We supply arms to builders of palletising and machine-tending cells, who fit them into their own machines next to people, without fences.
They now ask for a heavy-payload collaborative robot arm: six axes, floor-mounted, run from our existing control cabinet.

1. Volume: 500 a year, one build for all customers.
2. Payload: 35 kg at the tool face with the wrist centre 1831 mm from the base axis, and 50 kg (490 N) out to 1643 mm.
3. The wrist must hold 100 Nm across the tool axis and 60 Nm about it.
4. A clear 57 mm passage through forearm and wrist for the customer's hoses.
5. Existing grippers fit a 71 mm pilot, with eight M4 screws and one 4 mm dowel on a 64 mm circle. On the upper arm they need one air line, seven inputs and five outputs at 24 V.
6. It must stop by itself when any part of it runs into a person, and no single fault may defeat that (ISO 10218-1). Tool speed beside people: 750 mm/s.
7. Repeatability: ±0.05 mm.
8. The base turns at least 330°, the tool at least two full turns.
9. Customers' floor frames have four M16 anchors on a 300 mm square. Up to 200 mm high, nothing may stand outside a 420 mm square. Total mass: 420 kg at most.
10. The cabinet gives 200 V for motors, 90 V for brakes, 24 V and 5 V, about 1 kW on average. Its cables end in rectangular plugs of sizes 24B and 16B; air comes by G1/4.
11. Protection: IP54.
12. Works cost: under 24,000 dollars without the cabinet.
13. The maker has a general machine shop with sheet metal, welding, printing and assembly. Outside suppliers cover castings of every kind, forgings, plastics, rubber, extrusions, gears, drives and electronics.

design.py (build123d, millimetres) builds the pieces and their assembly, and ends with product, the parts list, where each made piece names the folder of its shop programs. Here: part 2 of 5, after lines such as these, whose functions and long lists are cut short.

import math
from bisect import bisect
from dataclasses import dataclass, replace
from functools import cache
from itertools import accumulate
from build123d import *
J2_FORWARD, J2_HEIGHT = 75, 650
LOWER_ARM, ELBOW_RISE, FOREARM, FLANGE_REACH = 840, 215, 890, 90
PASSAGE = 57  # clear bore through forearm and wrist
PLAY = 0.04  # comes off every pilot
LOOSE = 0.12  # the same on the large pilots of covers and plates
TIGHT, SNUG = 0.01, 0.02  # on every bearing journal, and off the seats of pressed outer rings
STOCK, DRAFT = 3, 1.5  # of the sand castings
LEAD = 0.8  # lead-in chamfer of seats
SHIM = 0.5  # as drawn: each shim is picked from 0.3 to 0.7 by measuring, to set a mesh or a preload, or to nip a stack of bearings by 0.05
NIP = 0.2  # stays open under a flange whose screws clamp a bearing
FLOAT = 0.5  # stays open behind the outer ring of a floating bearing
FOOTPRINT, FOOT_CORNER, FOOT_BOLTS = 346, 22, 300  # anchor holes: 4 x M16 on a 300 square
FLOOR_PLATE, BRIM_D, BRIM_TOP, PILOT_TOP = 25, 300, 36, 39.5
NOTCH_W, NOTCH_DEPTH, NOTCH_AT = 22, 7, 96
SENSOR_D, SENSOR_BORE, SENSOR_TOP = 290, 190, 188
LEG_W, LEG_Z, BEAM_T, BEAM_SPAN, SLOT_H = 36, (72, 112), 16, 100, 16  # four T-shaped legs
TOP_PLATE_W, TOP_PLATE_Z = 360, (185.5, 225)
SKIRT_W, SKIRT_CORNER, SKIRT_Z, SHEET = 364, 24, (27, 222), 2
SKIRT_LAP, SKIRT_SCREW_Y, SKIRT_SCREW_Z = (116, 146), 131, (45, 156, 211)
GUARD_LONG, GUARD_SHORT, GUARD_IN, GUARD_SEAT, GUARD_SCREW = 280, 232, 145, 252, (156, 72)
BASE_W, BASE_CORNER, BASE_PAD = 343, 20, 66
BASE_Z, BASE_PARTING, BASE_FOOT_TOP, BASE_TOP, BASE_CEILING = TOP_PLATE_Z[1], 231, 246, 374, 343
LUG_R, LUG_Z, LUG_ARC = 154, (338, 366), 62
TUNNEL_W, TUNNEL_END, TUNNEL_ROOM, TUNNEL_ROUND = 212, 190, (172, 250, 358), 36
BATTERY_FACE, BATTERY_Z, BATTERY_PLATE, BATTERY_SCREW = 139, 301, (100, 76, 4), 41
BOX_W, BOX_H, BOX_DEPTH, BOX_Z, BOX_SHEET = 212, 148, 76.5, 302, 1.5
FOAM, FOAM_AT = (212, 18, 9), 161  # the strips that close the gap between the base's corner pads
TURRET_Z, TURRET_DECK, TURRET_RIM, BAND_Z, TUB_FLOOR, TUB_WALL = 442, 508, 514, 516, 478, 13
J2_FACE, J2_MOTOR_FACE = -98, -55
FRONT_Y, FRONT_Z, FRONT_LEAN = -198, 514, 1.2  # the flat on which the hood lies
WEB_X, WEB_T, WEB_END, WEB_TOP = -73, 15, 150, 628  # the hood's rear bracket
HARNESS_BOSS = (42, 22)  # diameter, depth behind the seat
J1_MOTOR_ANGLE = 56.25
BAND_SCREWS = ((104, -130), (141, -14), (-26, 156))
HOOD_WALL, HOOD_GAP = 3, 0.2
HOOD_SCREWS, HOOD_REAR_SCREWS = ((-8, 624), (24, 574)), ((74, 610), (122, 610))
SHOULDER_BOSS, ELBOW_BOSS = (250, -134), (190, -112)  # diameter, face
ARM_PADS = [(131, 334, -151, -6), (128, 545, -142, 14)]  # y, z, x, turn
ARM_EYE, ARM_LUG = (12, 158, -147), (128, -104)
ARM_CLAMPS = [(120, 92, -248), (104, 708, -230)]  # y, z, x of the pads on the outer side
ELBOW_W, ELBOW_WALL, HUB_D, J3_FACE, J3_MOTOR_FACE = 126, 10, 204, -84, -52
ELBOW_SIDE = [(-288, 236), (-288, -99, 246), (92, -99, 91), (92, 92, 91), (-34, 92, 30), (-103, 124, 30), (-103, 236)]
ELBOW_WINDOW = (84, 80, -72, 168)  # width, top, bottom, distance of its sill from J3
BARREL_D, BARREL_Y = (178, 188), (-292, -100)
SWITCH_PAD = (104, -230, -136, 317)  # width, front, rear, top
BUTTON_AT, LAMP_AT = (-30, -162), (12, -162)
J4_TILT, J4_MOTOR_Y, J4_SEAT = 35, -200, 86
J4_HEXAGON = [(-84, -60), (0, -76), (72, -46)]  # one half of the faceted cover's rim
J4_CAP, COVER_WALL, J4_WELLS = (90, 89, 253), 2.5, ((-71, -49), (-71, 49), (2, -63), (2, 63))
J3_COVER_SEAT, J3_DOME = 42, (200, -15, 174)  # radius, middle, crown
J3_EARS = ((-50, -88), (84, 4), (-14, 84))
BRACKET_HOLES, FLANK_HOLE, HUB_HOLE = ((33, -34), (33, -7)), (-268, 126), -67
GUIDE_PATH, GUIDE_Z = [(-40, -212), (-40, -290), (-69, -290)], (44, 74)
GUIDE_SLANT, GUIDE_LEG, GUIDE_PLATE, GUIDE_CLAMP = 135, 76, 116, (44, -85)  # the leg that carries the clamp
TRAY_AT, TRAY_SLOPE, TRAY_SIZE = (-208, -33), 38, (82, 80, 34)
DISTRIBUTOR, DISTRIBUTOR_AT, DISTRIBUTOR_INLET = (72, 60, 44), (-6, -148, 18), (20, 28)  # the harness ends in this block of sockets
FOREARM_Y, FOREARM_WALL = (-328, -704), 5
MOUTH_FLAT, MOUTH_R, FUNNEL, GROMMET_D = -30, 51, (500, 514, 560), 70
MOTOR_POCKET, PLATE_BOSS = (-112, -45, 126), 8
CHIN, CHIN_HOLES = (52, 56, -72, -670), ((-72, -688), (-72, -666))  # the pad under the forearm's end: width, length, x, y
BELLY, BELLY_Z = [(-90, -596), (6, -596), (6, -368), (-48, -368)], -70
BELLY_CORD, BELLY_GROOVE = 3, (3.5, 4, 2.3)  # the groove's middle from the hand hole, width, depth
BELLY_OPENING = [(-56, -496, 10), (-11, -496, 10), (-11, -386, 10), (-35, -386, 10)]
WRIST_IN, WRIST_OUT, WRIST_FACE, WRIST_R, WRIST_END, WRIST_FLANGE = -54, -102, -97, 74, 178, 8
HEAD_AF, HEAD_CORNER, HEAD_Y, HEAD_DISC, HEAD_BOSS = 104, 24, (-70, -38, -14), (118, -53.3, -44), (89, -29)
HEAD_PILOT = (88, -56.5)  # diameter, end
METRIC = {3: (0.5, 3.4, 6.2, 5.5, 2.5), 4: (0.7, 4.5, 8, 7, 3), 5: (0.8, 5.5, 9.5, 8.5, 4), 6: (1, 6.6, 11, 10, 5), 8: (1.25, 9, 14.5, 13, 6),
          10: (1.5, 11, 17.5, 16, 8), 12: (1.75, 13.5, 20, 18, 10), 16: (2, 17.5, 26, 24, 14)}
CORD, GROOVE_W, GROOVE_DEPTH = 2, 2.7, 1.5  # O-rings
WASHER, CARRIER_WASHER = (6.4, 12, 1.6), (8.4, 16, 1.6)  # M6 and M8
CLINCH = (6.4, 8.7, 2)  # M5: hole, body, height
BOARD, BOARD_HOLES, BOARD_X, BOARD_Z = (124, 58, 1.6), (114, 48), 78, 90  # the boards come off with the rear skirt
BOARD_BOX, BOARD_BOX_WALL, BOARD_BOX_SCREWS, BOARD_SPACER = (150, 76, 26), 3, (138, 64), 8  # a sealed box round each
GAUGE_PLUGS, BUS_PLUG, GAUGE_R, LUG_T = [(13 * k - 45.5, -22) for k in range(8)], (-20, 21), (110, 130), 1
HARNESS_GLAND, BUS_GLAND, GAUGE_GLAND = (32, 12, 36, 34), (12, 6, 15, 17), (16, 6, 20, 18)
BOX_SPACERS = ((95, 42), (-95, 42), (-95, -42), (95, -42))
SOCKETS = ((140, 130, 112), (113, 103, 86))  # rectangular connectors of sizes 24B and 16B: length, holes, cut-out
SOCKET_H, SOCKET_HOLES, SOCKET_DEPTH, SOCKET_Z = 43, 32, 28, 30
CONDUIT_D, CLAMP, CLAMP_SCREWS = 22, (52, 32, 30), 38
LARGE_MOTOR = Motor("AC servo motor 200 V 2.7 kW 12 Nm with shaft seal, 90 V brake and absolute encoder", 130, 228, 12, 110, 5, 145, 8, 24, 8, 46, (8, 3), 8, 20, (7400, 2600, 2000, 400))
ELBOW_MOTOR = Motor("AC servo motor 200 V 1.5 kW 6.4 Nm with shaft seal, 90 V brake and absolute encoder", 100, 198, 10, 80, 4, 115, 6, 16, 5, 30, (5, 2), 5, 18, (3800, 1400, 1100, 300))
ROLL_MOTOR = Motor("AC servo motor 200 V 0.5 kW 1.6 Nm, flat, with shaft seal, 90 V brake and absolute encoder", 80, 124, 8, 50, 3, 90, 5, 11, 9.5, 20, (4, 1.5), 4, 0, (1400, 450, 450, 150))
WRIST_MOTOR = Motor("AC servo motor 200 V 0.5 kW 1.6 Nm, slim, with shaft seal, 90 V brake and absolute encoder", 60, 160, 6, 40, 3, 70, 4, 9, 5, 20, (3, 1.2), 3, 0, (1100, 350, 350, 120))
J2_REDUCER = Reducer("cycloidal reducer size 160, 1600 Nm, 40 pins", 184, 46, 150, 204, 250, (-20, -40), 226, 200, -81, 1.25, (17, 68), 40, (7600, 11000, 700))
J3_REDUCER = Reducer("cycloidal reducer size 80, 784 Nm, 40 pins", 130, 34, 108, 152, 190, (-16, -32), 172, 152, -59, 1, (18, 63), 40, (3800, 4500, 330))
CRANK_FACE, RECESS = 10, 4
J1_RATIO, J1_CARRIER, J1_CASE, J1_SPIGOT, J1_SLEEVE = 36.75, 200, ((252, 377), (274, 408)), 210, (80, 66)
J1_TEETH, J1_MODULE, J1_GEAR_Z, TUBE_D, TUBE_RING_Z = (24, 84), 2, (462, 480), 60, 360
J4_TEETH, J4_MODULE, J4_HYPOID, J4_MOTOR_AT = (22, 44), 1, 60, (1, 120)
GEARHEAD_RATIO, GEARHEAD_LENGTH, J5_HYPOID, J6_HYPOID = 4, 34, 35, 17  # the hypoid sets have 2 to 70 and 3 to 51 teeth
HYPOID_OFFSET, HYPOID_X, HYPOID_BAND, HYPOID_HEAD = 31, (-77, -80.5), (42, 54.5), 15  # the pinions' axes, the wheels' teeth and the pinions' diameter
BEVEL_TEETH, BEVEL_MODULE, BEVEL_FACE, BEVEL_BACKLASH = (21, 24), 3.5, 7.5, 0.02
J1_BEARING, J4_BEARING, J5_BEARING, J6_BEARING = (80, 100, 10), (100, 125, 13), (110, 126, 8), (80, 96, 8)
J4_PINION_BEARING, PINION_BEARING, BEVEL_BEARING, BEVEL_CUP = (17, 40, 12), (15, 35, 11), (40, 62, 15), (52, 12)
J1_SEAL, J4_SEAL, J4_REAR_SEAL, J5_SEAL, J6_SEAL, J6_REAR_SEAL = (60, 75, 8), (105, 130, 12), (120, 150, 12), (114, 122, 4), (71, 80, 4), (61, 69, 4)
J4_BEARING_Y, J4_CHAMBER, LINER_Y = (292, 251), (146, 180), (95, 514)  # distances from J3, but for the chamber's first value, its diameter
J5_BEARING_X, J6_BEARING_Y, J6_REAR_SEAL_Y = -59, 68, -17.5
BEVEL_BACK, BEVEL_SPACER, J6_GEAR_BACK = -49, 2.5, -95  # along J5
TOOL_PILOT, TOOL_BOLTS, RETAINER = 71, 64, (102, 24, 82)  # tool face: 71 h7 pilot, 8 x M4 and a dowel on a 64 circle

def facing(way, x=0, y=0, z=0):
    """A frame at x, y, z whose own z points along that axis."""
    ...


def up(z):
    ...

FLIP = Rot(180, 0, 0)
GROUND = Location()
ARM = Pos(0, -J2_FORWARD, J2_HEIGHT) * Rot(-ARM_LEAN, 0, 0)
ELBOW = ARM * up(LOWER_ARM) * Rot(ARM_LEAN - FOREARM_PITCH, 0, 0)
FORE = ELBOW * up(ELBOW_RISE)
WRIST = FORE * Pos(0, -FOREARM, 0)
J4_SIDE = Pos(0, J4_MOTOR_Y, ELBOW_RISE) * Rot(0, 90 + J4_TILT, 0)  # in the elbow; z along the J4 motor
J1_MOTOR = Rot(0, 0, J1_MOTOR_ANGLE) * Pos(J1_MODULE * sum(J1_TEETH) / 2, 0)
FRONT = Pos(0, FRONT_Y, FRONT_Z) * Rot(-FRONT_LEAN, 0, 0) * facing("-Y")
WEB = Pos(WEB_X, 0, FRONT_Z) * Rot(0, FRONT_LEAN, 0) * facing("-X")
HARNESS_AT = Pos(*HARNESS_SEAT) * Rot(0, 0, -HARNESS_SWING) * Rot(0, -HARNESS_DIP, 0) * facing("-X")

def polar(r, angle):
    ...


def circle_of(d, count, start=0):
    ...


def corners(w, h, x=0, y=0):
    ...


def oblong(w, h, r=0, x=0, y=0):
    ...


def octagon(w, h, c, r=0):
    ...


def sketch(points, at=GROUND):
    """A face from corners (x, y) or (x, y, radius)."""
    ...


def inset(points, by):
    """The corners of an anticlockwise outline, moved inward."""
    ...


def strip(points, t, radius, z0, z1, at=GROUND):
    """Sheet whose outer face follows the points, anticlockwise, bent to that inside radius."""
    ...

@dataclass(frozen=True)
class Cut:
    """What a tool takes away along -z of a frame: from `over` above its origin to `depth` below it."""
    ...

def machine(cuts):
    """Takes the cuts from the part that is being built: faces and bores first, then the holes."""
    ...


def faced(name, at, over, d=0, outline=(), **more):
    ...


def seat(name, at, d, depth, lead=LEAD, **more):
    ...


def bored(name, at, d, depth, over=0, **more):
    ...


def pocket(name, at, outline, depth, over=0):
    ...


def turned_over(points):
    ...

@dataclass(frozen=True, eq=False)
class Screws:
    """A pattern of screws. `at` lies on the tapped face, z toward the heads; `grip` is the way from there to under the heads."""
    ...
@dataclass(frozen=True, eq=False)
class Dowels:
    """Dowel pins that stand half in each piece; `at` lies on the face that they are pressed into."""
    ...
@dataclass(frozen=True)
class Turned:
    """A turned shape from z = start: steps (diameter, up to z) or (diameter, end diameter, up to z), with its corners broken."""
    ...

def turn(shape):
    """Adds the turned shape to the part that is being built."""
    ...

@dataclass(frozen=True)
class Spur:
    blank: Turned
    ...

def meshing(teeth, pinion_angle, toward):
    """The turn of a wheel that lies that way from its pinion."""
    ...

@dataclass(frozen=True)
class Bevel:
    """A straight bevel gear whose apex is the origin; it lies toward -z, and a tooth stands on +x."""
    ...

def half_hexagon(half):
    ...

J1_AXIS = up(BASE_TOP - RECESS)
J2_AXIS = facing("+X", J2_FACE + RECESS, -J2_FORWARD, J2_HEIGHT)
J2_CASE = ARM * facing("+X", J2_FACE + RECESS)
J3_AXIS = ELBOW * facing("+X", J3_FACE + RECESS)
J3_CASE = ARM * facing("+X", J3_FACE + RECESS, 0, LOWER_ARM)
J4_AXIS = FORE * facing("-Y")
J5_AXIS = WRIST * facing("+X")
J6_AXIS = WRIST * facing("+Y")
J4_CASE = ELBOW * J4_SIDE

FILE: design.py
J1_DRIVE = J1_MOTOR * up(TURRET_DECK) * FLIP * Rot(0, 0, 90)
J2_DRIVE = facing("-X", J2_MOTOR_FACE, -J2_FORWARD, J2_HEIGHT) * Rot(0, 0, -90)
J3_DRIVE = ELBOW * facing("-X", J3_MOTOR_FACE) * Rot(0, 0, 180)
J4_DRIVE = J4_CASE * Pos(J4_MOTOR_AT[0], 0, J4_MOTOR_AT[1]) * FLIP * Rot(0, 0, 180)
GEARHEAD_FACE = -FOREARM_Y[1] - PLATE_BOSS  # from J3
J5_DRIVE, J6_DRIVE = (J4_AXIS * Pos(x, side * HYPOID_OFFSET, GEARHEAD_FACE - GEARHEAD_LENGTH) * Rot(0, 0, turn_) for x, side, turn_ in zip(HYPOID_X, (1, -1), (-90, 0)))
J4_PINION = J4_DRIVE * Pos(-J4_MODULE * sum(J4_TEETH) / 2, 0) * Rot(0, 0, meshing(J4_TEETH, 0, 180))
J1_GEAR = up(J1_GEAR_Z[0]) * Rot(0, 0, meshing(J1_TEETH, J1_MOTOR_ANGLE - 90, J1_MOTOR_ANGLE + 180))
BEVEL_WHEEL = J6_AXIS * Rot(0, 0, 180 + 180 / BEVEL_TEETH[1])
BEVEL_SHAFT = J5_AXIS * Rot(0, 0, 180)
BATTERY = facing("+X", BATTERY_FACE, 0, BATTERY_Z)
BOX = facing("+Y", 0, TUNNEL_END + BOX_DEPTH, BOX_Z)
SWITCHES = ELBOW * up(SWITCH_PAD[3])
TRAY = ELBOW * Pos(-1, *TRAY_AT) * Rot(180 - TRAY_SLOPE, 0, 0)
J3_COVER_AT = ELBOW * facing("+X", J3_COVER_SEAT)
EAR_AT = [facing("+X", J3_COVER_SEAT, y, z) * Rot(0, 0, turn_) for (y, z), turn_ in zip(J3_EARS, (-110, 0, 110))]
TOOL_LINES = [J4_AXIS * Pos(*p, 95) * FLIP for p in ((-34, -44), (-6, -55))]  # air outlet and tool connector
DISTRIBUTOR_ON = ELBOW * Pos(*DISTRIBUTOR_AT)
INLET = facing("-Y", DISTRIBUTOR_INLET[0], -DISTRIBUTOR[1] / 2, DISTRIBUTOR_INLET[1])
OUTLETS = [*(Pos(x, y, DISTRIBUTOR[2]) for x, y in ((24, 21), (8, 21), (24, 4), (8, 4), (-8, 4), (-8, -13), (-24, -13), (8, -13), (-24, 21), (-8, 21))),
           *(facing("+X", DISTRIBUTOR[0] / 2, 22, z) for z in (7, 21))]
GUIDE_FACE = Pos(*GUIDE_PATH[-1]) * Rot(0, 0, GUIDE_SLANT) * facing("+Y")
CLAMP_AT = [*(ARM * facing("-X", x, y, z) for y, z, x in ARM_CLAMPS), ELBOW * GUIDE_FACE * Pos(*GUIDE_CLAMP) * Rot(0, 0, 116)]
GAUGE_AT = [Rot(0, 0, turn_) * facing(way, r, side * LEG_W / 2, sum(LEG_Z) / 2) for r in GAUGE_R for turn_ in range(0, 360, 90) for way, side in (("+Y", 1), ("-Y", -1))]
BOARDS = facing("-Y", 0, SKIRT_W / 2 - SHEET - BOARD_SPACER, BOARD_Z)
BOARD_AT = [BOARDS * Pos(x, 0) for x in (BOARD_X, -BOARD_X)]
BUS_ENTRY, GAUGE_ENTRY = (facing("+Y", x, BOARD_BOX[1] / 2, z) for x, z in ((BUS_PLUG[0], 4.7), (10, 7)))
GAUGE_HOLES = circle_of(7, 8, 22.5)
SOCKET_AT = [BOX * Pos(-16, way * SOCKET_Z) for way in (-1, 1)]
AIR_AT = BOX * Pos(76, 0)
GUARD_AT = [Rot(0, 0, turn_) * Pos(SKIRT_W / 2, 0, GUARD_SEAT) for turn_ in (0, 180)]
FOAM_ON = [Rot(0, 0, turn_) * Pos(0, FOAM_AT, BASE_Z) for turn_ in range(0, 360, 90)]


def cranks(reducer, axis, pinion_angle):
    centres = reducer.module * sum(reducer.teeth) / 2
    return [axis * Pos(*polar(centres, a)) * Rot(0, 0, meshing(reducer.teeth, pinion_angle, a)) for a in (90, 210, 330)]


def clustered(d, step):
    """Twelve holes, in threes between the motor's screws."""
    return tuple(polar(d / 2, a + b) for a in range(0, 360, 90) for b in (-step, 0, step))


def motor_screws(name, body, drive, motor, length):
    return Screws(name, body, drive * FLIP, circle_of(motor.bolt_circle, 4, 45), motor.screw, motor.flange, length)


def end_screw(name, body, drive, motor, top, length, head="Cap"):
    return Screws(name, body, drive * up(motor.reach), ((0, 0),), motor.end_screw, top - motor.reach, length, head)


# ================================================================ turned pieces and gears
def sleeve_pinion(motor, sleeve, neck, module, teeth, face):
    """A pinion on a stem, whose sleeve is keyed on the motor's shaft and drawn against its end."""
    tip, start, end, keyway = round(module * (teeth + 2), 2), motor.collar + 0.5, motor.reach, motor.shaft / 2 + motor.key[1] + 0.3
    blank = Turned(start, ((sleeve, end + 6), (tip, face[1])), ((motor.shaft + 0.02, end), (METRIC[motor.end_screw][1], face[1])), ((neck, end + 6, face[0]),), 0.3, ((2 * keyway + 1.2, end - 2, end),))
    return Spur(blank, module, teeth, face, (motor.key[0], keyway, start, end - 2))


CABLE_TUBE = Turned(-5, ((90, 0), (TUBE_D - PLAY, 173)), ((54, 173),), edge=1)
SENSOR_RING = Turned(0, ((SENSOR_D - PLAY, SENSOR_TOP - BRIM_TOP),), ((SENSOR_BORE, SENSOR_TOP - BRIM_TOP),), edge=1)
J1_WHEEL = Spur(Turned(0, ((J1_MODULE * (J1_TEETH[1] + 2), 16), (86, 18)), ((J1_SLEEVE[0] + 0.03, 18),)), J1_MODULE, J1_TEETH[1], (0, 16), (10, J1_SLEEVE[0] / 2 + 3.3, 0, 18))
J1_SPUR = Spur(Turned(8, ((38, 28), (J1_MODULE * (J1_TEETH[0] + 2), 47)), ((24.02, 47),)), J1_MODULE, J1_TEETH[0], (28, 47), (8, 15.3, 8, 47))
J2_SPUR = sleeve_pinion(LARGE_MOTOR, 38, 17.6, J2_REDUCER.module, J2_REDUCER.teeth[0], (120, 132))
J3_SPUR = sleeve_pinion(ELBOW_MOTOR, 28, 15, J3_REDUCER.module, J3_REDUCER.teeth[0], (87, 99))
J4_PINION_BEARING_Z, PINION_BEARING_Z = (24.5, 36.5), (50.5, 61.5, 133.5, 144.5)  # J4: one pair back to back; wrist: a tandem pair for each way of thrust
J4_FACE, J4_HUB_END = (11.5, 20.5), J4_PINION_BEARING_Z[0]  # the wheel's teeth and the end of its hub, from the motor's face
J4_SPUR = Spur(Turned(ROLL_MOTOR.collar, ((J4_MODULE * (J4_TEETH[0] + 2), J4_FACE[1]),), ((11.02, J4_FACE[1]),), edge=0.3), J4_MODULE, J4_TEETH[0], (ROLL_MOTOR.collar, J4_FACE[1]),
               (4, 7.3, ROLL_MOTOR.collar, J4_FACE[1]))
J4_WHEEL = Spur(Turned(J4_FACE[0], ((J4_MODULE * (J4_TEETH[1] + 2), J4_FACE[1]), (22, J4_HUB_END)), ((10.02, J4_HUB_END),), edge=0.3), J4_MODULE, J4_TEETH[1], J4_FACE, (3, 6.4, J4_FACE[0], J4_HUB_END))
PINION_END, SPACER_LENGTH = PINION_BEARING_Z[-1] + PINION_BEARING[2], PINION_BEARING_Z[2] - PINION_BEARING_Z[1] - PINION_BEARING[2]
PINION_TAIL, PINION_NUT = (12, 24), (15, 25, 5)  # diameter and end of the keyed tail; lock nut KM2
PINION_KEY, PINION_KEY_AT = (4, 14), facing("+X", PINION_TAIL[0] / 2 - 2.5, 0, PINION_TAIL[1] + 9.5)  # DIN 6885: width and length; the floor of its keyway
PINION_SPACER = Turned(0, ((20, SPACER_LENGTH),), ((PINION_BEARING[0] + 0.2, SPACER_LENGTH),), edge=0.3)
OUTER_SPACER = Turned(0, ((PINION_BEARING[1] - LOOSE, SPACER_LENGTH),), ((29, SPACER_LENGTH),), edge=0.3)
CAP_D, CAP_H, J4_BEARING_PROUD = 50, 12.5, 9.5  # the cap clamps the J4 pinion's bearings between two shims, and centres the gear case on them
BEARING_CAP = Turned(0.3, ((CAP_D - PLAY, CAP_H),), ((J4_PINION_BEARING[1] + 0.02, J4_BEARING_PROUD + SHIM), (32, CAP_H)), edge=0.3)
SPINDLE = Turned(241.7, ((J4_BEARING[0] + TIGHT, 292), (J4_SEAL[0], 313), (138, 328), (100 - PLAY, 331)), ((80, 318), (PASSAGE + 4.4, 331)), edge=LEAD)
J4_GEAR_SEAT = J4_BEARING_Y[1] - J4_BEARING[2] - SHIM
ROOT_RING = Turned(292, ((174, 318), (174, 164, 326)), ((112, 296), (J4_SEAL[1], 308), (150, 326)), edge=1)
REAR_COVER = Turned(95, ((172, 182, 98), (182, 100), (156 - LOOSE, 104)), ((PASSAGE + 5, 99), (148, 104)))
# the wrist cover's skirt clamps the outer ring of J5's bearing
COVER_GROOVE = (J5_BEARING[1] - 2 * GROOVE_DEPTH, -95.5, -92.5)
WRIST_COVER = Turned(-105, ((100, 120, -101), (2 * WRIST_R, WRIST_FACE - NIP), (J5_BEARING[1] - LOOSE, J5_BEARING_X - J5_BEARING[2])), ((0, -101), (48, -97.5), (118, J5_BEARING_X - J5_BEARING[2])), (COVER_GROOVE,))
J5_SEAL_RING = Turned(J5_BEARING_X, ((J5_SEAL[0] - 1, J5_SEAL[0], J5_BEARING_X + 1), (J5_SEAL[0], HEAD_DISC[1])), ((J5_BEARING[0] + 0.03, HEAD_DISC[1]),), edge=0.3)
BEVEL_PINION, BEVEL_GEAR = Bevel(*BEVEL_TEETH), Bevel(*BEVEL_TEETH[::-1])
# Along the bevel shaft, from its teeth: a shim for the bevels' mesh, a taper roller bearing, a spacer and a shim for the preload, the second bearing, a shim for the hypoid mesh.
BEVEL_BEARING_X = (BEVEL_BACK - SHIM, BEVEL_BACK - 2 * SHIM - 2 * BEVEL_BEARING[2] - BEVEL_SPACER)  # the cones' back faces
BEVEL_SHIM_X = (BEVEL_BEARING_X[0], BEVEL_BEARING_X[1] + BEVEL_BEARING[2], BEVEL_BEARING_X[1] - SHIM)
BEVEL_SHAFT_BLANK = Turned(BEVEL_SHIM_X[2] - 3, ((BEVEL_BEARING[0] + TIGHT, BEVEL_BACK), *BEVEL_PINION.steps()), ((0, -39), (57, BEVEL_PINION.steps()[-1][-1])))
# J6's bevel wheel is cut on the flange itself; a nut clamps the bearing against a shim, which sets the mesh
FLANGE_THREAD, SLEEVE_SEAT, J6_SHOULDER = (78, 1, -75.5, -70.5), (J6_REAR_SEAL[0] - 0.03, -48, -36), J6_BEARING[2] + SHIM - J6_BEARING_Y
TOOL_FLANGE = Turned(-FLANGE_REACH, ((TOOL_PILOT - 0.02, FLANGE_THREAD[2]), (FLANGE_THREAD[0], FLANGE_THREAD[3] + 3), (J6_BEARING[0] + TIGHT, J6_SHOULDER), (84, -42), *BEVEL_GEAR.steps()),
                     ((PASSAGE, SLEEVE_SEAT[1]), SLEEVE_SEAT[::2], (68, BEVEL_GEAR.steps()[-1][-1])), ((FLANGE_THREAD[0] - 1.6, FLANGE_THREAD[3], FLANGE_THREAD[3] + 3),), thread=FLANGE_THREAD)
FLANGE_NUT = Turned(-75, ((88, -69), (88, 84.6, -J6_BEARING_Y)), ((FLANGE_THREAD[0], -J6_BEARING_Y),), edge=0.3, thread=(*FLANGE_THREAD[:2], -75, -J6_BEARING_Y))
FLANGE_SLEEVE = Turned(SLEEVE_SEAT[1], ((J6_REAR_SEAL[0], HEAD_Y[2]),), ((PASSAGE, HEAD_Y[2]),), edge=0.7)
# shims of other sizes than the standard's: bore, outside
J4_GEAR_SHIM, J4_PRELOAD_SHIM = (J4_BEARING[0] + 0.2, 108), (SPINDLE.inside[0][0], J4_BEARING[0] - 2)
J5_SHIM, J6_SHIM = (121, J5_BEARING[1] - 0.2), (J6_BEARING[0] + 0.2, 85)

# ================================================================ fastenings
SENSOR_FOOT = Screws("sensor foot", "base", facing("-Z", z=BRIM_TOP), circle_of(240, 12, 15), 12, 23, 40)
SENSOR_HEAD = Screws("sensor head", "base", up(SENSOR_TOP), circle_of(240, 12, 15), 12, 24, 45)
BOARD_POINTS = tuple(p for x in (BOARD_X, -BOARD_X) for p in corners(*BOARD_HOLES, x))
BOARD_FIX = Screws("sensor boards", "base", BOARDS, BOARD_POINTS, 3, BOARD[2], 6)
BOARD_BOX_POINTS = tuple(p for x in (BOARD_X, -BOARD_X) for p in corners(*BOARD_BOX_SCREWS, x))
BOARD_BOX_FIX = Screws("board boxes", "base", BOARDS * up(-BOARD_SPACER) * FLIP, BOARD_BOX_POINTS, 4, SHEET, 8, "Button")
BOARD_LID_FIX = Screws("board box lids", "base", BOARDS * up(BOARD_BOX[2] - BOARD_SPACER), BOARD_BOX_POINTS, 4, BOARD_BOX_WALL, 10, "Button")
BASE_FIX = Screws("base foot", "base", up(BASE_Z), corners(FOOT_BOLTS, FOOT_BOLTS), 16, 15, 40)
SIDES = [facing(way, side * TOP_PLATE_W / 2, SKIRT_SCREW_Y) for way, side in (("+X", 1), ("-X", -1))]
SKIRT_FIX = [Screws("skirt top", "base", at, ((0, side * SKIRT_SCREW_Z[2]),), 5, 2 * SHEET, 12, "Button") for at, side in zip(SIDES, (1, -1))]
SKIRT_SEAM = [Screws("skirt seam", "base", at, tuple((0, side * z) for z in SKIRT_SCREW_Z[:2]), 5, 2 * SHEET, 8, "Button") for at, side in zip(SIDES, (1, -1))]
SKIRT_BACK = Screws("skirt back", "base", facing("+Y", y=TOP_PLATE_W / 2), ((-100, -SKIRT_SCREW_Z[2]), (100, -SKIRT_SCREW_Z[2])), 5, SHEET, 12, "Button")
GUARD_FIX = Screws("side guards", "base", up(GUARD_SEAT), corners(2 * GUARD_SCREW[0], 2 * GUARD_SCREW[1]), 6, SHEET, 12, "Button")
BATTERY_FIX = Screws("battery cover", "base", BATTERY, ((-BATTERY_SCREW, 0), (BATTERY_SCREW, 0)), 4, BATTERY_PLATE[2], 16, "Button")
BOX_FIX = Screws("connector box", "base", BOX * up(-BOX_DEPTH), BOX_SPACERS, 5, BOX_DEPTH, 90)
EARTH_FIX = Screws("earth stud", "base", BOX_FIX.at * Pos(BOX_SPACERS[1][0], 0), ((0, 0),), 6, LUG_T, 12)
SOCKET_FIX = [Screws("connectors", "base", at * FLIP, corners(size[1], SOCKET_HOLES), 4, BOX_SHEET, 8) for at, size in zip(SOCKET_AT, SOCKETS)]
TUBE_FIX = Screws("cable tube", "base", facing("-Z", z=BASE_CEILING), circle_of(76, 4, 45), 5, 5, 16)
J1_CARRIER_FIX = Screws("J1 carrier", "base", J1_AXIS * FLIP, circle_of(160, 12, 15), 10, BASE_TOP - RECESS - BASE_CEILING, 45)
J1_CASE_FIX = Screws("J1 case", "turret", facing("-Z", z=TURRET_Z), circle_of(232, 16, -J1_MOTOR_ANGLE)[1:], 10, 52, 70)
J1_MOTOR_FIX = motor_screws("J1 motor", "turret", J1_DRIVE, LARGE_MOTOR, 25)
J1_END = end_screw("J1 pinion", "J1 rotor", J1_DRIVE, LARGE_MOTOR, 50, 20, "Button")
J2_CARRIER_FIX = Screws("J2 carrier", "turret", J2_AXIS, clustered(J2_REDUCER.carrier_bolts, 20), 10, 28, 45)
J2_CASE_FIX = Screws("J2 case", "arm", J2_CASE * up(J2_REDUCER.flange_z[1]), circle_of(J2_REDUCER.case_bolts, 24, 7.5), 10, 20, 35)
J2_MOTOR_FIX = motor_screws("J2 motor", "turret", J2_DRIVE, LARGE_MOTOR, 25)
J2_END = end_screw("J2 pinion", "J2 rotor", J2_DRIVE, LARGE_MOTOR, J2_SPUR.face[1], 100)
BAND_FIX = Screws("band", "turret", up(BAND_Z), BAND_SCREWS, 5, HOOD_WALL, 12, "Button")
HOOD_GRIP = HOOD_GAP + HOOD_WALL + WASHER[2]
HOOD_FIX = Screws("hood front", "turret", FRONT, tuple((x, z - FRONT_Z) for x, z in HOOD_SCREWS), 6, HOOD_GRIP, 12, "Button")
HOOD_REAR_FIX = Screws("hood rear", "turret", WEB, tuple((y, FRONT_Z - z) for y, z in HOOD_REAR_SCREWS), 6, HOOD_GRIP, 12, "Button")
TURRET_PLUGS = [Screws("J1 grease port", "turret", Rot(0, 0, turn_) * facing("+X", 148, 0, 470), ((0, 0),), 12, 0, 12, "Set") for turn_ in (0, 180)]  # in and out
CLAMP_FIX = [Screws("conduit clamp", "arm", at, ((-CLAMP_SCREWS / 2, 0), (CLAMP_SCREWS / 2, 0)), 5, CLAMP[1] - 5, 35) for at in CLAMP_AT[:2]]
CLAMP_FIX.append(replace(CLAMP_FIX[0], body="elbow", at=CLAMP_AT[2]))

ARM_PLUGS = [Screws("grease ports", "arm", ARM * facing("-X", x, 0, z), ((-y, 0), (y, 0)), 8, 0, 8, "Set") for x, y, z in ((-230, 45, 0), (-189, 35, LOWER_ARM))]
J3_CASE_FIX = Screws("J3 case", "arm", J3_CASE * up(J3_REDUCER.flange_z[1]), circle_of(J3_REDUCER.case_bolts, 16, 11.25), 8, 16, 30)
J3_CARRIER_FIX = Screws("J3 carrier", "elbow", J3_AXIS, clustered(J3_REDUCER.carrier_bolts, 20), 8, 19, 35)
J3_MOTOR_FIX = motor_screws("J3 motor", "elbow", J3_DRIVE, ELBOW_MOTOR, 20)
J3_END = end_screw("J3 pinion", "J3 rotor", J3_DRIVE, ELBOW_MOTOR, J3_SPUR.face[1], 80)
J3_COVER_FIX = Screws("J3 cover", "elbow", J3_COVER_AT, J3_EARS, 4, 3, 12, "Button")
BLANKING_FIX = Screws("bracket holes", "elbow", ELBOW * facing("-Z", z=ELBOW_SIDE[1][1] + 2), turned_over(BRACKET_HOLES), 6, 0, 8)  # these three keep spare holes clean
FLANK_PLUG = Screws("flank hole", "elbow", ELBOW * facing("+X", ELBOW_W / 2 - 2, *FLANK_HOLE), ((0, 0),), 6, 0, 8)
HUB_PLUG = Screws("hub hole", "elbow", ELBOW * facing("-Z", HUB_HOLE, 0, 1.5 - HUB_D / 2), ((0, 0),), 8, 0, 8, "Set")
DISTRIBUTOR_FIX = Screws("distributor", "elbow", DISTRIBUTOR_ON * facing("-X", -DISTRIBUTOR[0] / 2, 0, DISTRIBUTOR[2] / 2), ((-18, 0), (18, 0)), 5, 17, 25, "Button")
J4_PLUGS = [Screws("J4 grease ports", "elbow", J4_AXIS * up(210) * Rot(0, 0, turn_) * facing("+X", BARREL_D[1] / 2 - 2), ((0, 0),), 8, 0, 8, "Set") for turn_ in (160, 200)]
ROOT_FIX = Screws("root ring", "elbow", J4_AXIS * up(-BARREL_Y[0]), circle_of(140, 6, 30), 4, 11, 20)
REAR_FIX = Screws("rear cover", "elbow", J4_AXIS * up(-BARREL_Y[1]) * FLIP, circle_of(164, 6, 30), 4, 5, 12, "Button")
J4_CASE_FIX = Screws("J4 gear case", "elbow", J4_CASE * up(J4_SEAT), ((-33, -14), (-33, 14), (54, -27), (54, 27)), 5, 28, 40)
J4_MOTOR_FIX = motor_screws("J4 motor", "elbow", J4_DRIVE, ROLL_MOTOR, 16)
J4_END = end_screw("J4 pinion", "J4 rotor", J4_DRIVE, ROLL_MOTOR, J4_FACE[1] + 1.2, 10, "Button")
J4_COVER_FIX = Screws("J4 cover", "elbow", J4_CASE * up(J4_SEAT), J4_WELLS, 4, 3, 10)
SWITCH_FIX = Screws("switch plate", "elbow", SWITCHES, ((-40, -218), (40, -218), (-40, -190), (40, -190)), 4, SHEET, 10, "Button")
GUIDE_FIX = Screws("cable guide", "elbow", ELBOW * facing("+X", -ELBOW_WINDOW[0] / 2), ((-254, 59), (-230, 59)), 5, SHEET, 12)
TRAY_FIX = Screws("cable tray", "elbow", TRAY * facing("-X", SHEET - TRAY_SIZE[0] / 2), ((-16, 21), (16, 21)), 5, 20, 25, "Button")
SPINDLE_FIX = Screws("J4 spindle", "forearm", J4_AXIS * up(-FOREARM_Y[0]) * FLIP, circle_of(122, 8, 22.5), 6, 8.5, 20)
J4_RING_FIX = Screws("J4 ring gear", "forearm", J4_AXIS * up(SPINDLE.start) * FLIP, circle_of(90, 12, 15), 4, 21 + SHIM, 30)
BELLY_FIX = Screws("forearm cover", "forearm", FORE * facing("-Z", z=BELLY_Z), ((-78, 585), (-2, 585), (-2, 510), (-66, 510), (-2, 440), (-56, 440), (-2, 377), (-40, 377)), 4, SHEET, 8, "Button")
MOUTH_PLUG = Screws("mouth plug", "forearm", FORE * facing("+X", MOUTH_FLAT), ((-650, 33),), 5, 0, 8)
JOINT = J4_AXIS * up(-FOREARM_Y[1])
WRIST_FIX = Screws("wrist joint", "forearm", JOINT, (*((-36, 27 * k) for k in range(-2, 3)), *((-117.5, 18 * k) for k in range(-2, 3))), 5, 16, 30)
J5_MOTOR_FIX, J6_MOTOR_FIX = (replace(motor_screws("wrist motor", "forearm", drive * up(GEARHEAD_LENGTH), WRIST_MOTOR, 50), grip=GEARHEAD_LENGTH + WRIST_MOTOR.flange) for drive in (J5_DRIVE, J6_DRIVE))
WRIST_COVER_FIX = Screws("wrist cover", "forearm", J5_AXIS * up(WRIST_FACE) * FLIP, circle_of(136, 8), 5, 4, 16, "Button")
HEAD_FIX = Screws("wrist head", "head", J5_AXIS * up(HEAD_DISC[1] - NIP), tuple(polar(49.2, 18 * k) for k in range(-6, 7)), 5, 9.5, 16)
J6_RING_FIX = Screws("J6 ring gear", "bevel shaft", BEVEL_SHAFT * up(BEVEL_SHAFT_BLANK.start) * FLIP, tuple(polar(14.5, a) for a in (45, 90, 135, 225, 270, 315)), 6, 6, 16)
RETAINER_FIX = Screws("retainer", "head", J6_AXIS * up(HEAD_Y[0]) * FLIP, corners(91.2, 52.4) + corners(52.4, 91.2), 4, 7.5, 20)
HEAD_PLUGS = [Screws("head grease port", "head", J6_AXIS * Rot(0, 0, a) * facing("+X", (HEAD_AF - 0.7 - HEAD_CORNER) / math.sqrt(2), 0, -46), ((0, 0),), 8, 0, 8) for a in (-45, 45)]

SENSOR_PIN = Dowels("sensor foot", "base", up(BRIM_TOP), ((120, 0),), 10, 24, 12)
TOP_PIN = Dowels("sensor head", "base", up(SENSOR_TOP), ((120, 0),), 10, 24, 12, slots=1)
BASE_PINS = Dowels("base foot", "base", up(BASE_Z), ((120, -156), (-120, 156)), 10, 24, 14, slots=1)
J1_PIN = Dowels("J1 carrier", "base", J1_AXIS * FLIP, ((80, 0),), 10, 24, 12, slots=1)
J2_PIN = Dowels("J2 carrier", "turret", J2_AXIS, (polar(78, 35),), 8, 20, 10, slots=1)
J3_PIN = Dowels("J3 carrier", "elbow", J3_AXIS, circle_of(110, 2, 34), 6, 16, 8, slots=2)
SPINDLE_PIN = Dowels("J4 spindle", "forearm", SPINDLE_FIX.at, ((61, 0),), 6, 16, 8)
J4_RING_PINS = Dowels("J4 ring gear", "forearm", J4_RING_FIX.at, circle_of(90, 2), 5, 12, 6, slots=1)
HEAD_PINS = Dowels("wrist head", "head", HEAD_FIX.at, (polar(49.2, -144), polar(49.2, 144)), 5, 12, 5, slots=2)
WRIST_PINS = Dowels("wrist joint", "forearm", JOINT, ((-36, -40.5), (-36, 40.5)), 4, 20, 8)
J6_RING_PINS = Dowels("J6 ring gear", "bevel shaft", J6_RING_FIX.at, circle_of(29, 2), 6, 16, 10, slots=1)

FASTENINGS = [SENSOR_FOOT, SENSOR_HEAD, BOARD_FIX, BOARD_BOX_FIX, BOARD_LID_FIX, BASE_FIX, *SKIRT_FIX, *SKIRT_SEAM, SKIRT_BACK, GUARD_FIX, BATTERY_FIX, BOX_FIX, EARTH_FIX, *SOCKET_FIX, TUBE_FIX,
              J1_CARRIER_FIX, J1_CASE_FIX, J1_MOTOR_FIX, J1_END, J2_CARRIER_FIX, J2_CASE_FIX, J2_MOTOR_FIX, J2_END, BAND_FIX, HOOD_FIX, HOOD_REAR_FIX, *TURRET_PLUGS, *CLAMP_FIX, *ARM_PLUGS,
              J3_CASE_FIX, J3_CARRIER_FIX, J3_MOTOR_FIX, J3_END, J3_COVER_FIX, BLANKING_FIX, FLANK_PLUG, HUB_PLUG, DISTRIBUTOR_FIX, *J4_PLUGS, ROOT_FIX, REAR_FIX, J4_CASE_FIX, J4_MOTOR_FIX, J4_END,
              J4_COVER_FIX, SWITCH_FIX, GUIDE_FIX, TRAY_FIX, SPINDLE_FIX, J4_RING_FIX, BELLY_FIX, MOUTH_PLUG, WRIST_FIX, J5_MOTOR_FIX, J6_MOTOR_FIX, WRIST_COVER_FIX, HEAD_FIX, J6_RING_FIX, RETAINER_FIX,
              *HEAD_PLUGS, SENSOR_PIN, TOP_PIN, BASE_PINS, J1_PIN, J2_PIN, J3_PIN, SPINDLE_PIN, J4_RING_PINS, HEAD_PINS, WRIST_PINS, J6_RING_PINS]
CLINCH_AT = [*(fix.at * Pos(*p) * FLIP for fix in (*SKIRT_SEAM, TRAY_FIX) for p in fix.points), *(CLAMP_AT[2] * Pos(*p, -SHEET) * FLIP for p in CLAMP_FIX[2].points)]


def motor_seat(name, frame, drive, motor, fix, **tapping):
    return [seat(name, frame.inverse() * drive * FLIP, motor.pilot, motor.spigot + 1), *fix.tapped(frame, **tapping)]


def clamp_holes(at, points, depth):
    """They hold the piece on the mill's table."""
    return Cut("clamp holes", at, "drill", 7, depth + 0.5, 0.5, points, through=True)


def nut_holes(fix, frame, start=0):
    return [Cut(fix.name, frame.inverse() * fix.at * up(start + SHEET), "drill", CLINCH[0], SHEET + 0.5, 0.5, fix.points, through=True)]


# ================================================================ what is machined on each piece
FLOOR_CUTS = [
    faced("top round the brim", up(FLOOR_PLATE), PILOT_TOP - FLOOR_PLATE + 1, outline=oblong(FOOTPRINT + 30, FOOTPRINT + 30, 10), island=BRIM_D),
    faced("brim and pilot", up(BRIM_TOP), RECESS + 1, BRIM_D + 20, island=SENSOR_BORE - LOOSE),
    *(pocket("datum notch", at, oblong(NOTCH_W, 30, 5.5, 0, 15 - NOTCH_DEPTH), FLOOR_PLATE + 0.5) for at in (Pos(NOTCH_AT, -FOOTPRINT / 2, FLOOR_PLATE) * Rot(0, 0, 180), Pos(FOOTPRINT / 2, -NOTCH_AT, FLOOR_PLATE) * Rot(0, 0, -90))),
    Cut("anchor holes", up(FLOOR_PLATE), "drill", 18, FLOOR_PLATE + 0.5, 0.5, corners(FOOT_BOLTS, FOOT_BOLTS), through=True),
    *SENSOR_FOOT.holes(GROUND, 13.5), *SENSOR_PIN.below(GROUND), clamp_holes(up(PILOT_TOP), circle_of(150, 8, 0)[::2] + circle_of(100, 4, 45), PILOT_TOP)]
SENSOR_AT = up(BRIM_TOP)
SENSOR_CUTS = [
    *SENSOR_FOOT.tapped(SENSOR_AT), *SENSOR_HEAD.tapped(SENSOR_AT), *SENSOR_PIN.above(SENSOR_AT), *TOP_PIN.below(SENSOR_AT),
    *(cut for turn_ in range(0, 360, 90) for at in [Rot(0, 0, turn_) * facing("+X", SENSOR_D / 2, 0, -BRIM_TOP)] for cut in (
        *(pocket("window", at, oblong(124, LEG_Z[1] - LEG_Z[0], 9.5, way * (LEG_W / 2 + 62), sum(LEG_Z) / 2), 81) for way in (1, -1)),
        pocket("beam slot", at, oblong(BEAM_SPAN, SLOT_H, 7.5, 0, LEG_Z[1] + BEAM_T + SLOT_H / 2), 65.5)))]
TOP_AT = up(TOP_PLATE_Z[0])
TOP_CUTS = [
    seat("sensor seat", FLIP, SENSOR_D, SENSOR_TOP - TOP_PLATE_Z[0]), bored("cable way", up(40), 70, 40.5), clamp_holes(up(39.5), corners(330, 80) + corners(80, 330), 39.5),
    *SENSOR_HEAD.holes(TOP_AT, 13.5), *BASE_FIX.tapped(TOP_AT), *TOP_PIN.above(TOP_AT), *BASE_PINS.below(TOP_AT),
    *(cut for fix in (*SKIRT_FIX, SKIRT_BACK) for cut in fix.tapped(TOP_AT))]
BASE_CUTS = [
    *(faced("corner pad", facing("-Z", x, y, BASE_Z), STOCK + 1, outline=oblong(90, 90, 10)) for x, y in corners(BASE_W - BASE_PAD, BASE_W - BASE_PAD)),
    faced("ceiling", facing("-Z", z=BASE_CEILING), STOCK + 1, 184), *BASE_PINS.above(GROUND),
    faced("top", up(BASE_TOP), STOCK + 1, 280), seat("J1 carrier seat", up(BASE_TOP), J1_CARRIER, RECESS), seat("cable tube seat", J1_AXIS, TUBE_D, 28),
    Cut("O-ring groove", up(TUBE_RING_Z + 2), "groove", TUBE_D + 4.6, 4),
    *J1_CARRIER_FIX.holes(GROUND, behind=True), *TUBE_FIX.tapped(GROUND, 27, behind=True), *J1_PIN.above(GROUND), clamp_holes(up(BASE_FOOT_TOP), corners(316, 40) + corners(316, 92), BASE_FOOT_TOP - BASE_PARTING), *BASE_FIX.holes(GROUND, 8, 34),
    Cut("guard pads", up(GUARD_SEAT), "spot", 28, 0, STOCK, GUARD_FIX.points), *GUARD_FIX.tapped(GROUND),
    Cut("stop holes", up(LUG_Z[1]), "tap", 6, 12, 0.5, tuple(polar(146, a) for a in (-108, -96, -84, -72))),
    faced("box face", facing("+Y", 0, TUNNEL_END, BOX_Z), 2 * STOCK + 1, outline=oblong(240, 176, 10)), *BOX_FIX.tapped(GROUND), *EARTH_FIX.tapped(GROUND),
    faced("battery face", BATTERY, 6, outline=oblong(130, 100, 10, 0, 7)), pocket("battery case seat", BATTERY, oblong(68.4, 68.4, 7.5), 2),
    pocket("battery window", BATTERY, oblong(60.4, 60.4, 7.5), 28), *BATTERY_FIX.tapped(GROUND)]
TURRET_CUTS = [
    faced("J1 face", facing("-Z", z=TURRET_Z), STOCK + 1, 324), seat("J1 case seat", facing("-Z", z=TURRET_Z), J1_SPIGOT, RECESS + 0.5),
    # the seat is H7, a sliding fit: the bearing is pressed on the reducer's input, and the turret is lowered over its outer ring, which floats
    bored("gear chamber", facing("-Z", z=TURRET_Z), 180, 40), seat("J1 gear bearing seat", facing("-Z", z=482), J1_BEARING[1], 8 + FLOAT),
    bored("bearing relief", facing("-Z", z=490), 92, 1), seat("tube seal seat", facing("-Z", z=491), J1_SEAL[1], J1_SEAL[2]), bored("tube way", facing("-Z", z=499), 63, 13),
    *J1_CASE_FIX.tapped(GROUND), clamp_holes(up(TUB_FLOOR), (*(polar(141.5, a) for a in (-102, -84, -66)), (-8, 135)), 37),
    faced("J1 motor face", J1_MOTOR * up(TURRET_DECK), STOCK + 3.5, outline=oblong(138, 138, 10)), *motor_seat("J1 motor seat", GROUND, J1_DRIVE, LARGE_MOTOR, J1_MOTOR_FIX),
    bored("pinion way", J1_MOTOR * up(TURRET_DECK), 58, 56), Cut("band pads", up(BAND_Z), "spot", 20, 0, STOCK, BAND_SCREWS), *BAND_FIX.tapped(GROUND),
    faced("J2 face", J2_AXIS * up(-RECESS) * FLIP, 20, 256), seat("J2 carrier seat", J2_AXIS * up(-RECESS) * FLIP, J2_REDUCER.carrier, RECESS), *J2_PIN.above(GROUND),
    Cut("gland seat", HARNESS_AT, "spot", HARNESS_BOSS[0] + 2, 0, 4), Cut("harness way", HARNESS_AT, "tap", HARNESS_GLAND[0], HARNESS_BOSS[1] + 7, 0.5, through=True, fine=1.5),
    faced("J2 motor face", J2_DRIVE * FLIP, 9, outline=oblong(138, 138, 10)), *motor_seat("J2 motor seat", GROUND, J2_DRIVE, LARGE_MOTOR, J2_MOTOR_FIX),
    bored("J2 pinion way", J2_DRIVE * FLIP, 60, 40), *J2_CARRIER_FIX.holes(GROUND, 20),
    *(cut for plug in TURRET_PLUGS for cut in (*plug.tapped(GROUND, over=6), Cut("J1 grease way", plug.at, "drill", 8, 62, through=True))),
    *HOOD_FIX.tapped(GROUND, TUB_WALL + 1), *HOOD_REAR_FIX.tapped(GROUND, WEB_T)]
ARM_CUTS = [
    *(cut for (d, face), z, reducer, fix in ((SHOULDER_BOSS, 0, J2_REDUCER, J2_CASE_FIX), (ELBOW_BOSS, LOWER_ARM, J3_REDUCER, J3_CASE_FIX)) for at in [facing("+X", face, 0, z)] for cut in (
        faced("reducer face", at, 3 * STOCK, d + 6), seat("reducer seat", at, reducer.body, reducer.flange_z[1] - reducer.end + CRANK_FACE + 3), *fix.tapped(ARM))),
    *(cut for y, z, x, turn_ in ARM_PADS for at in [facing("+X", x, y, z) * Rot(0, 0, turn_)] for cut in (
        faced("equipment pad", at, STOCK, outline=oblong(30, 88, 10)), Cut("equipment holes", at, "tap", 6, 10, 0.5, ((0, -25), (0, 25))))),
    faced("stop pad", facing("+X", ARM_EYE[2], *ARM_EYE[:2]), STOCK, 62), Cut("stop hole", facing("+X", ARM_EYE[2], *ARM_EYE[:2]), "spot", 22, 18),
    *(cut for fix in CLAMP_FIX[:2] for cut in fix.tapped(ARM)), *(cut for fix in ARM_PLUGS for cut in (
        Cut("grease ways", ARM.inverse() * fix.at, "drill", 6.75, 46, 3, fix.points, through=True), *fix.tapped(ARM, over=3)))]
BARREL = ELBOW.inverse() * J4_AXIS
J4_PINION_SEAT = ELBOW.inverse() * J4_PINION * up(J4_MOTOR_AT[1] - J4_SEAT) * FLIP
ELBOW_CUTS = [
    faced("J3 face", facing("-X", J3_FACE), STOCK + 1, HUB_D + 4), seat("J3 carrier seat", facing("-X", J3_FACE), J3_REDUCER.carrier, RECESS), *J3_PIN.above(ELBOW),
    bored("J3 pinion way", facing("-X", J3_FACE), 44, 36), *GUIDE_FIX.tapped(ELBOW, 21, 2, True), *TRAY_FIX.holes(ELBOW, 5, 12, SHEET), *DISTRIBUTOR_FIX.holes(ELBOW, 5, 12),
    faced("J3 motor face", facing("+X", J3_MOTOR_FACE), STOCK + 1, 134), *motor_seat("J3 motor seat", ELBOW, J3_DRIVE, ELBOW_MOTOR, J3_MOTOR_FIX),
    *replace(J3_CARRIER_FIX, grip=J3_CARRIER_FIX.grip - CARRIER_WASHER[2]).holes(ELBOW, 11.1, 17),
    *(faced("J3 cover seat", at, 23, outline=oblong(44, 23, 11, -10)) for at in EAR_AT), *J3_COVER_FIX.tapped(ELBOW),
    Cut("equipment holes", facing("+X", ELBOW_W / 2 + 4), "tap", 4, 7, 0.5, corners(14, 16, -204, 20)),
    faced("J4 face", BARREL * up(J4_BEARING_Y[0]), 2 * STOCK, 190), seat("J4 front bearing seat", BARREL * up(J4_BEARING_Y[0]), J4_BEARING[1] - SNUG, J4_BEARING[2]),
    bored("between the bearings", BARREL * up(J4_BEARING_Y[0]), 118, 53), Cut("J4 rear bearing seat", BARREL * up(J4_BEARING_Y[1]), "groove", J4_BEARING[1] - SNUG, 15), *ROOT_FIX.tapped(ELBOW),
    faced("rear face", REAR_AT := BARREL * up(-BARREL_Y[1]) * FLIP, 30, 192), seat("rear cover seat", REAR_AT, 156, 8),
    seat("J4 rear seal seat", BARREL * up(170) * FLIP, J4_REAR_SEAL[1], J4_CHAMBER[1] - 170, 0, over=6), *REAR_FIX.tapped(ELBOW),
    faced("switch pad", up(SWITCH_PAD[3]), STOCK + 1, outline=oblong(136, 130, 10, 0, -183)), pocket("switch pocket", up(SWITCH_PAD[3]), oblong(76, 34, 16, -9, -162), 10),
    Cut("switch ways", up(SWITCH_PAD[3]), "spot", 20, 36, 0, (BUTTON_AT, LAMP_AT)), *SWITCH_FIX.tapped(ELBOW),
    Cut("bracket seats", ELBOW.inverse() * BLANKING_FIX.at, "spot", 12, 0, 4, BLANKING_FIX.points), *BLANKING_FIX.tapped(ELBOW),
    Cut("flank seat", ELBOW.inverse() * FLANK_PLUG.at, "spot", 12, 0, 4), *FLANK_PLUG.tapped(ELBOW), *HUB_PLUG.tapped(ELBOW, over=3),
    faced("J4 motor side", J4_SIDE * up(J4_SEAT), 2.6, outline=[(*p[:2], 9.5) for p in inset(half_hexagon(J4_HEXAGON), -2.5)]),
    seat("J4 pinion bearing seat", J4_PINION_SEAT, J4_PINION_BEARING[1], 2 * J4_PINION_BEARING[2] - J4_BEARING_PROUD + SHIM, 0.5), Cut("J4 pinion way", J4_PINION_SEAT, "spot", 26, 40),
    *(cut for plug in J4_PLUGS for cut in (Cut("J4 grease ways", ELBOW.inverse() * plug.at, "drill", 6.75, 22, 3, through=True), *plug.tapped(ELBOW, over=3))),
    Cut("J4 cable way", J4_SIDE * Pos(33, 51, J4_SEAT), "spot", 18, 28), *J4_CASE_FIX.tapped(ELBOW), *J4_COVER_FIX.tapped(ELBOW)]
J4_CASE_OUTLINE = [(63, -34, 8), (63, 34, 8), (42, 42, 8), (-41, 42, 8), (-41, -42, 8), (42, -42, 8)]
J4_CASE_AT = J4_CASE * up(J4_SEAT)
J4_CASE_CUTS = [
    seat("cap seat", CAP_SEAT := J4_CASE_AT.inverse() * J4_PINION * up(J4_MOTOR_AT[1] - J4_SEAT), CAP_D, CAP_H, 0.5), bored("wheel chamber", CAP_SEAT, 47, 26),
    bored("nut pocket", CAP_SEAT, 18, 28.5), bored("pinion chamber", Pos(J4_MOTOR_AT[0], 0) * FLIP, 28, J4_MOTOR_AT[1] - J4_SEAT + 0.5),
    *motor_seat("J4 motor seat", J4_CASE_AT, J4_DRIVE, ROLL_MOTOR, J4_MOTOR_FIX), *J4_CASE_FIX.holes(J4_CASE_AT, 6.5)]
CABLE_WAY_R, CABLE_ANGLES = 35.7, (195, 175, 155, 135)  # notches, open to the bore: the leads go through it with their plugs, before the liner does
CABLE_WAYS = tuple(polar(CABLE_WAY_R, angle) for angle in CABLE_ANGLES)
CABLE_SEAL, CABLE_SEAL_LEAD, WRIST_LEAD_D = (59, 81, 8), (1.5, 2.5), 6  # bore, outside and width; rise and length of the liner's lead-in
SPINDLE_CUTS = [*SPINDLE_FIX.holes(J4_AXIS, 7, behind=True), *J4_RING_FIX.tapped(J4_AXIS), *SPINDLE_PIN.above(J4_AXIS), *J4_RING_PINS.below(J4_AXIS),
                *(pocket("cable way", up(331) * Rot(0, 0, angle), oblong(16, 8, 3.99, CABLE_WAY_R - 4), 13.5) for angle in CABLE_ANGLES)]
ROOT_RING_CUTS = ROOT_FIX.holes(J4_AXIS, 5.5, 7.6)
REAR_COVER_CUTS = [*REAR_FIX.holes(J4_AXIS), *(Cut("tool lines", J4_AXIS.inverse() * at, "drill", 16.5, 4.5, 0.5, through=True) for at in TOOL_LINES)]


def round_hand_hole(by):
    """The hand hole's outline, that much larger, seen from below."""
    return tuple((x, -y, r) for x, y, r in inset(BELLY_OPENING, -by))


FOREARM_CUTS = [
    faced("root face", ROOT_AT := facing("+Y", y=FOREARM_Y[0]), 6, 160), seat("spindle seat", ROOT_AT, 100, RECESS), *SPINDLE_FIX.tapped(FORE), *SPINDLE_PIN.below(FORE),
    faced("wrist face", facing("-Y", y=FOREARM_Y[1]), STOCK + 1, outline=oblong(130, 160, 10, -68)), *WRIST_FIX.tapped(FORE), *WRIST_PINS.below(FORE),
    faced("cover face", facing("-Z", z=BELLY_Z), 2 * STOCK, outline=oblong(116, 246, 10, -42, 482)), pocket("hand hole", facing("-Z", z=BELLY_Z), round_hand_hole(0), 15),
    Cut("O-ring groove", facing("-Z", z=BELLY_Z), "mill", 0, BELLY_GROOVE[2], outline=round_hand_hole(BELLY_GROOVE[0] + BELLY_GROOVE[1] / 2), island=round_hand_hole(BELLY_GROOVE[0] - BELLY_GROOVE[1] / 2)),
    Cut("datum holes", facing("-Z", z=BELLY_Z - 2), "spot", 8, 3, 0.5, turned_over(CHIN_HOLES)),
    *replace(BELLY_FIX, points=BELLY_FIX.points[:1]).tapped(FORE, 10), *replace(BELLY_FIX, points=BELLY_FIX.points[1:]).tapped(FORE), *MOUTH_PLUG.tapped(FORE, MOUTH_FLAT - MOTOR_POCKET[1])]
MOTOR_PLATE_CUTS = [
    faced("face round the boss", FLIP, PLATE_BOSS, outline=oblong(140, 180, 20, -76), island=tuple(oblong(MOTOR_POCKET[1] - MOTOR_POCKET[0] - 3, MOTOR_POCKET[2] - 3, 7, sum(MOTOR_POCKET[:2]) / 2))),
    *(cut for fix in (J5_MOTOR_FIX, J6_MOTOR_FIX) for at in [JOINT.inverse() * fix.at] for cut in (
        bored("way for the nut", at, 29, PLATE_BOSS + WRIST_FLANGE + 0.5), seat("gearhead seat", at, WRIST_MOTOR.pilot, WRIST_MOTOR.spigot + 1, 0.5), *fix.tapped(JOINT))),
    *replace(WRIST_FIX, grip=WRIST_FLANGE).holes(JOINT, behind=True), *WRIST_PINS.above(JOINT, through=WRIST_FLANGE + 0.5)]

WRIST_CUTS = [
    faced("cover face", OUTER := facing("-X", WRIST_FACE), 6, 2 * WRIST_R + 2), seat("J5 bearing seat", OUTER, J5_BEARING[1] - SNUG, J5_BEARING_X + SHIM - WRIST_FACE), *WRIST_COVER_FIX.tapped(WRIST),
    pocket("outer screw seats", facing("-X", -111.5), oblong(16, 160, 5.5, WRIST_END - WRIST_FLANGE - 8), 0, 13),
    faced("head side", facing("+X", WRIST_IN), STOCK, 2 * WRIST_R + 4), seat("J5 seal seat", facing("+X", WRIST_IN), J5_SEAL[1], 5, 0.4),
    pocket("inner screw seats", facing("+X", -42), oblong(16, 160, 5.5, WRIST_END - WRIST_FLANGE - 8), 0, 13),
    faced("joint face", facing("+Y", y=WRIST_END), STOCK + 1, outline=oblong(116, 160, 10, -76)),
    *(cut for drive in (J5_DRIVE, J6_DRIVE) for at in [WRIST.inverse() * drive] for cut in (
        seat("pinion bearing seat", at * up(PINION_BEARING_Z[0] - SHIM) * FLIP, PINION_BEARING[1], PINION_END - PINION_BEARING_Z[0] + 2 * SHIM, 0.5),
        Cut("hypoid way", at * up(PINION_END + SHIM) * FLIP, "spot", 19.5, 28))),
    *WRIST_FIX.holes(WRIST, start=WRIST_FLANGE, behind=True), *WRIST_PINS.above(WRIST, WRIST_FLANGE)]
WRIST_COVER_CUTS = [*(pocket("way for a pinion", up(WRIST_COVER.outside[-1][-1]), oblong(50, 21, 5.5, 52, side * HYPOID_OFFSET), 23.5) for side in (1, -1)), *WRIST_COVER_FIX.holes(J5_AXIS)]
HEAD_CUTS = [
    faced("pilot face", PILOT_AT := facing("-X", HEAD_PILOT[1]), 5, 130), faced("pilot", facing("-X", HEAD_DISC[1]), 4, 132, island=HEAD_PILOT[0] - PLAY),
    bored("pinion chamber", PILOT_AT, 81, -37 - HEAD_PILOT[1]), bored("room for the teeth", facing("-X", -37), 81, 4.6, island=53),
    *HEAD_FIX.holes(WRIST, 70, start=NIP, behind=True), *HEAD_PINS.above(WRIST, NIP),
    faced("front face", NOSE := facing("-Y", y=HEAD_Y[0]), STOCK + 1, 126), seat("J6 bearing seat", NOSE, J6_BEARING[1] - SNUG, 10, 0.5), bored("wheel chamber", NOSE, 91, 37.5),
    bored("room for the toes", NOSE, 86, 42), *RETAINER_FIX.tapped(WRIST),
    faced("rear face", TAIL := facing("+Y", y=HEAD_Y[2]), STOCK, outline=oblong(80, 92, 10, 11)), bored("rear seal way", facing("-Y", y=-28), 62.5, 14.5),
    seat("J6 rear seal seat", facing("-Y", y=-28), J6_REAR_SEAL[1], 28 + J6_REAR_SEAL_Y, 0.4), *(cut for plug in HEAD_PLUGS for cut in plug.tapped(WRIST, 14))]
RETAINER_CUTS = [
    faced("spigot", up(HEAD_Y[0] - NIP), 3, 140, island=J6_BEARING[1] - LOOSE), bored("room for the nut", up(-J6_BEARING_Y), 89, 8), bored("flange way", up(-RETAINER[2]) * FLIP, 73, 6.5),
    seat("J6 seal seat", up(-RETAINER[2]) * FLIP, J6_SEAL[1], J6_SEAL[2] + 0.5, 0.4), *RETAINER_FIX.holes(J6_AXIS, 4.5, 7.6)]
FLANGE_CUTS = [Cut("tool screws", TOOL_FACE := BEVEL_WHEEL.inverse() * J6_AXIS * up(-FLANGE_REACH) * FLIP, "tap", 4, 8, 0.5, circle_of(TOOL_BOLTS, 8, 22.5)), Cut("tool dowel", TOOL_FACE, "ream", 4, 8, 0.5, ((0, TOOL_BOLTS / 2),))]
FLANGE_NUT_CUTS = [Cut("spanner holes", up(FLANGE_NUT.start) * FLIP, "drill", 2.5, 7.5, 0.5, circle_of(83, 4), through=True)]
BEVEL_SHAFT_CUTS = [*J6_RING_FIX.tapped(BEVEL_SHAFT), *J6_RING_PINS.below(BEVEL_SHAFT)]
TUBE_AT = up(BASE_CEILING)
TUBE_CUTS = TUBE_FIX.holes(TUBE_AT)


# ================================================================ pedestal
def make_floor_plate():
    with BuildPart() as plate:
        extrude(sketch(octagon(FOOTPRINT, FOOTPRINT, FOOT_CORNER)), PILOT_TOP)
        machine(FLOOR_CUTS)
    return plate.part


def make_sensor_body():
    """Two rings joined by four T-shaped legs, which carry the strain gauges."""
    with BuildPart() as body:
        turn(SENSOR_RING)
        machine(SENSOR_CUTS)
    return body.part


def make_top_plate():
    with BuildPart() as plate:
        extrude(sketch(octagon(TOP_PLATE_W, TOP_PLATE_W, SKIRT_CORNER)), TOP_PLATE_Z[1] - TOP_PLATE_Z[0])
        machine(TOP_CUTS)
    return plate.part


def make_sensor_board():
    with BuildPart() as board:
        with BuildSketch():
            Rectangle(*BOARD[:2])
            with GridLocations(*BOARD_HOLES, 2, 2):
                Circle(1.6, mode=Mode.SUBTRACT)
        extrude(amount=BOARD[2])
    return board.part


def make_front_skirt():
    a, b = SKIRT_W / 2, SKIRT_W / 2 - SKIRT_CORNER
    with BuildPart() as skirt:
        add(strip([(-a, SKIRT_LAP[1]), (-a, -b), (-b, -a), (b, -a), (a, -b), (a, SKIRT_LAP[1])], SHEET, SHEET, *SKIRT_Z))
        machine([cut for fix in SKIRT_FIX for cut in fix.holes(GROUND)] + [cut for fix in SKIRT_SEAM for cut in nut_holes(fix, GROUND)])
    return skirt.part
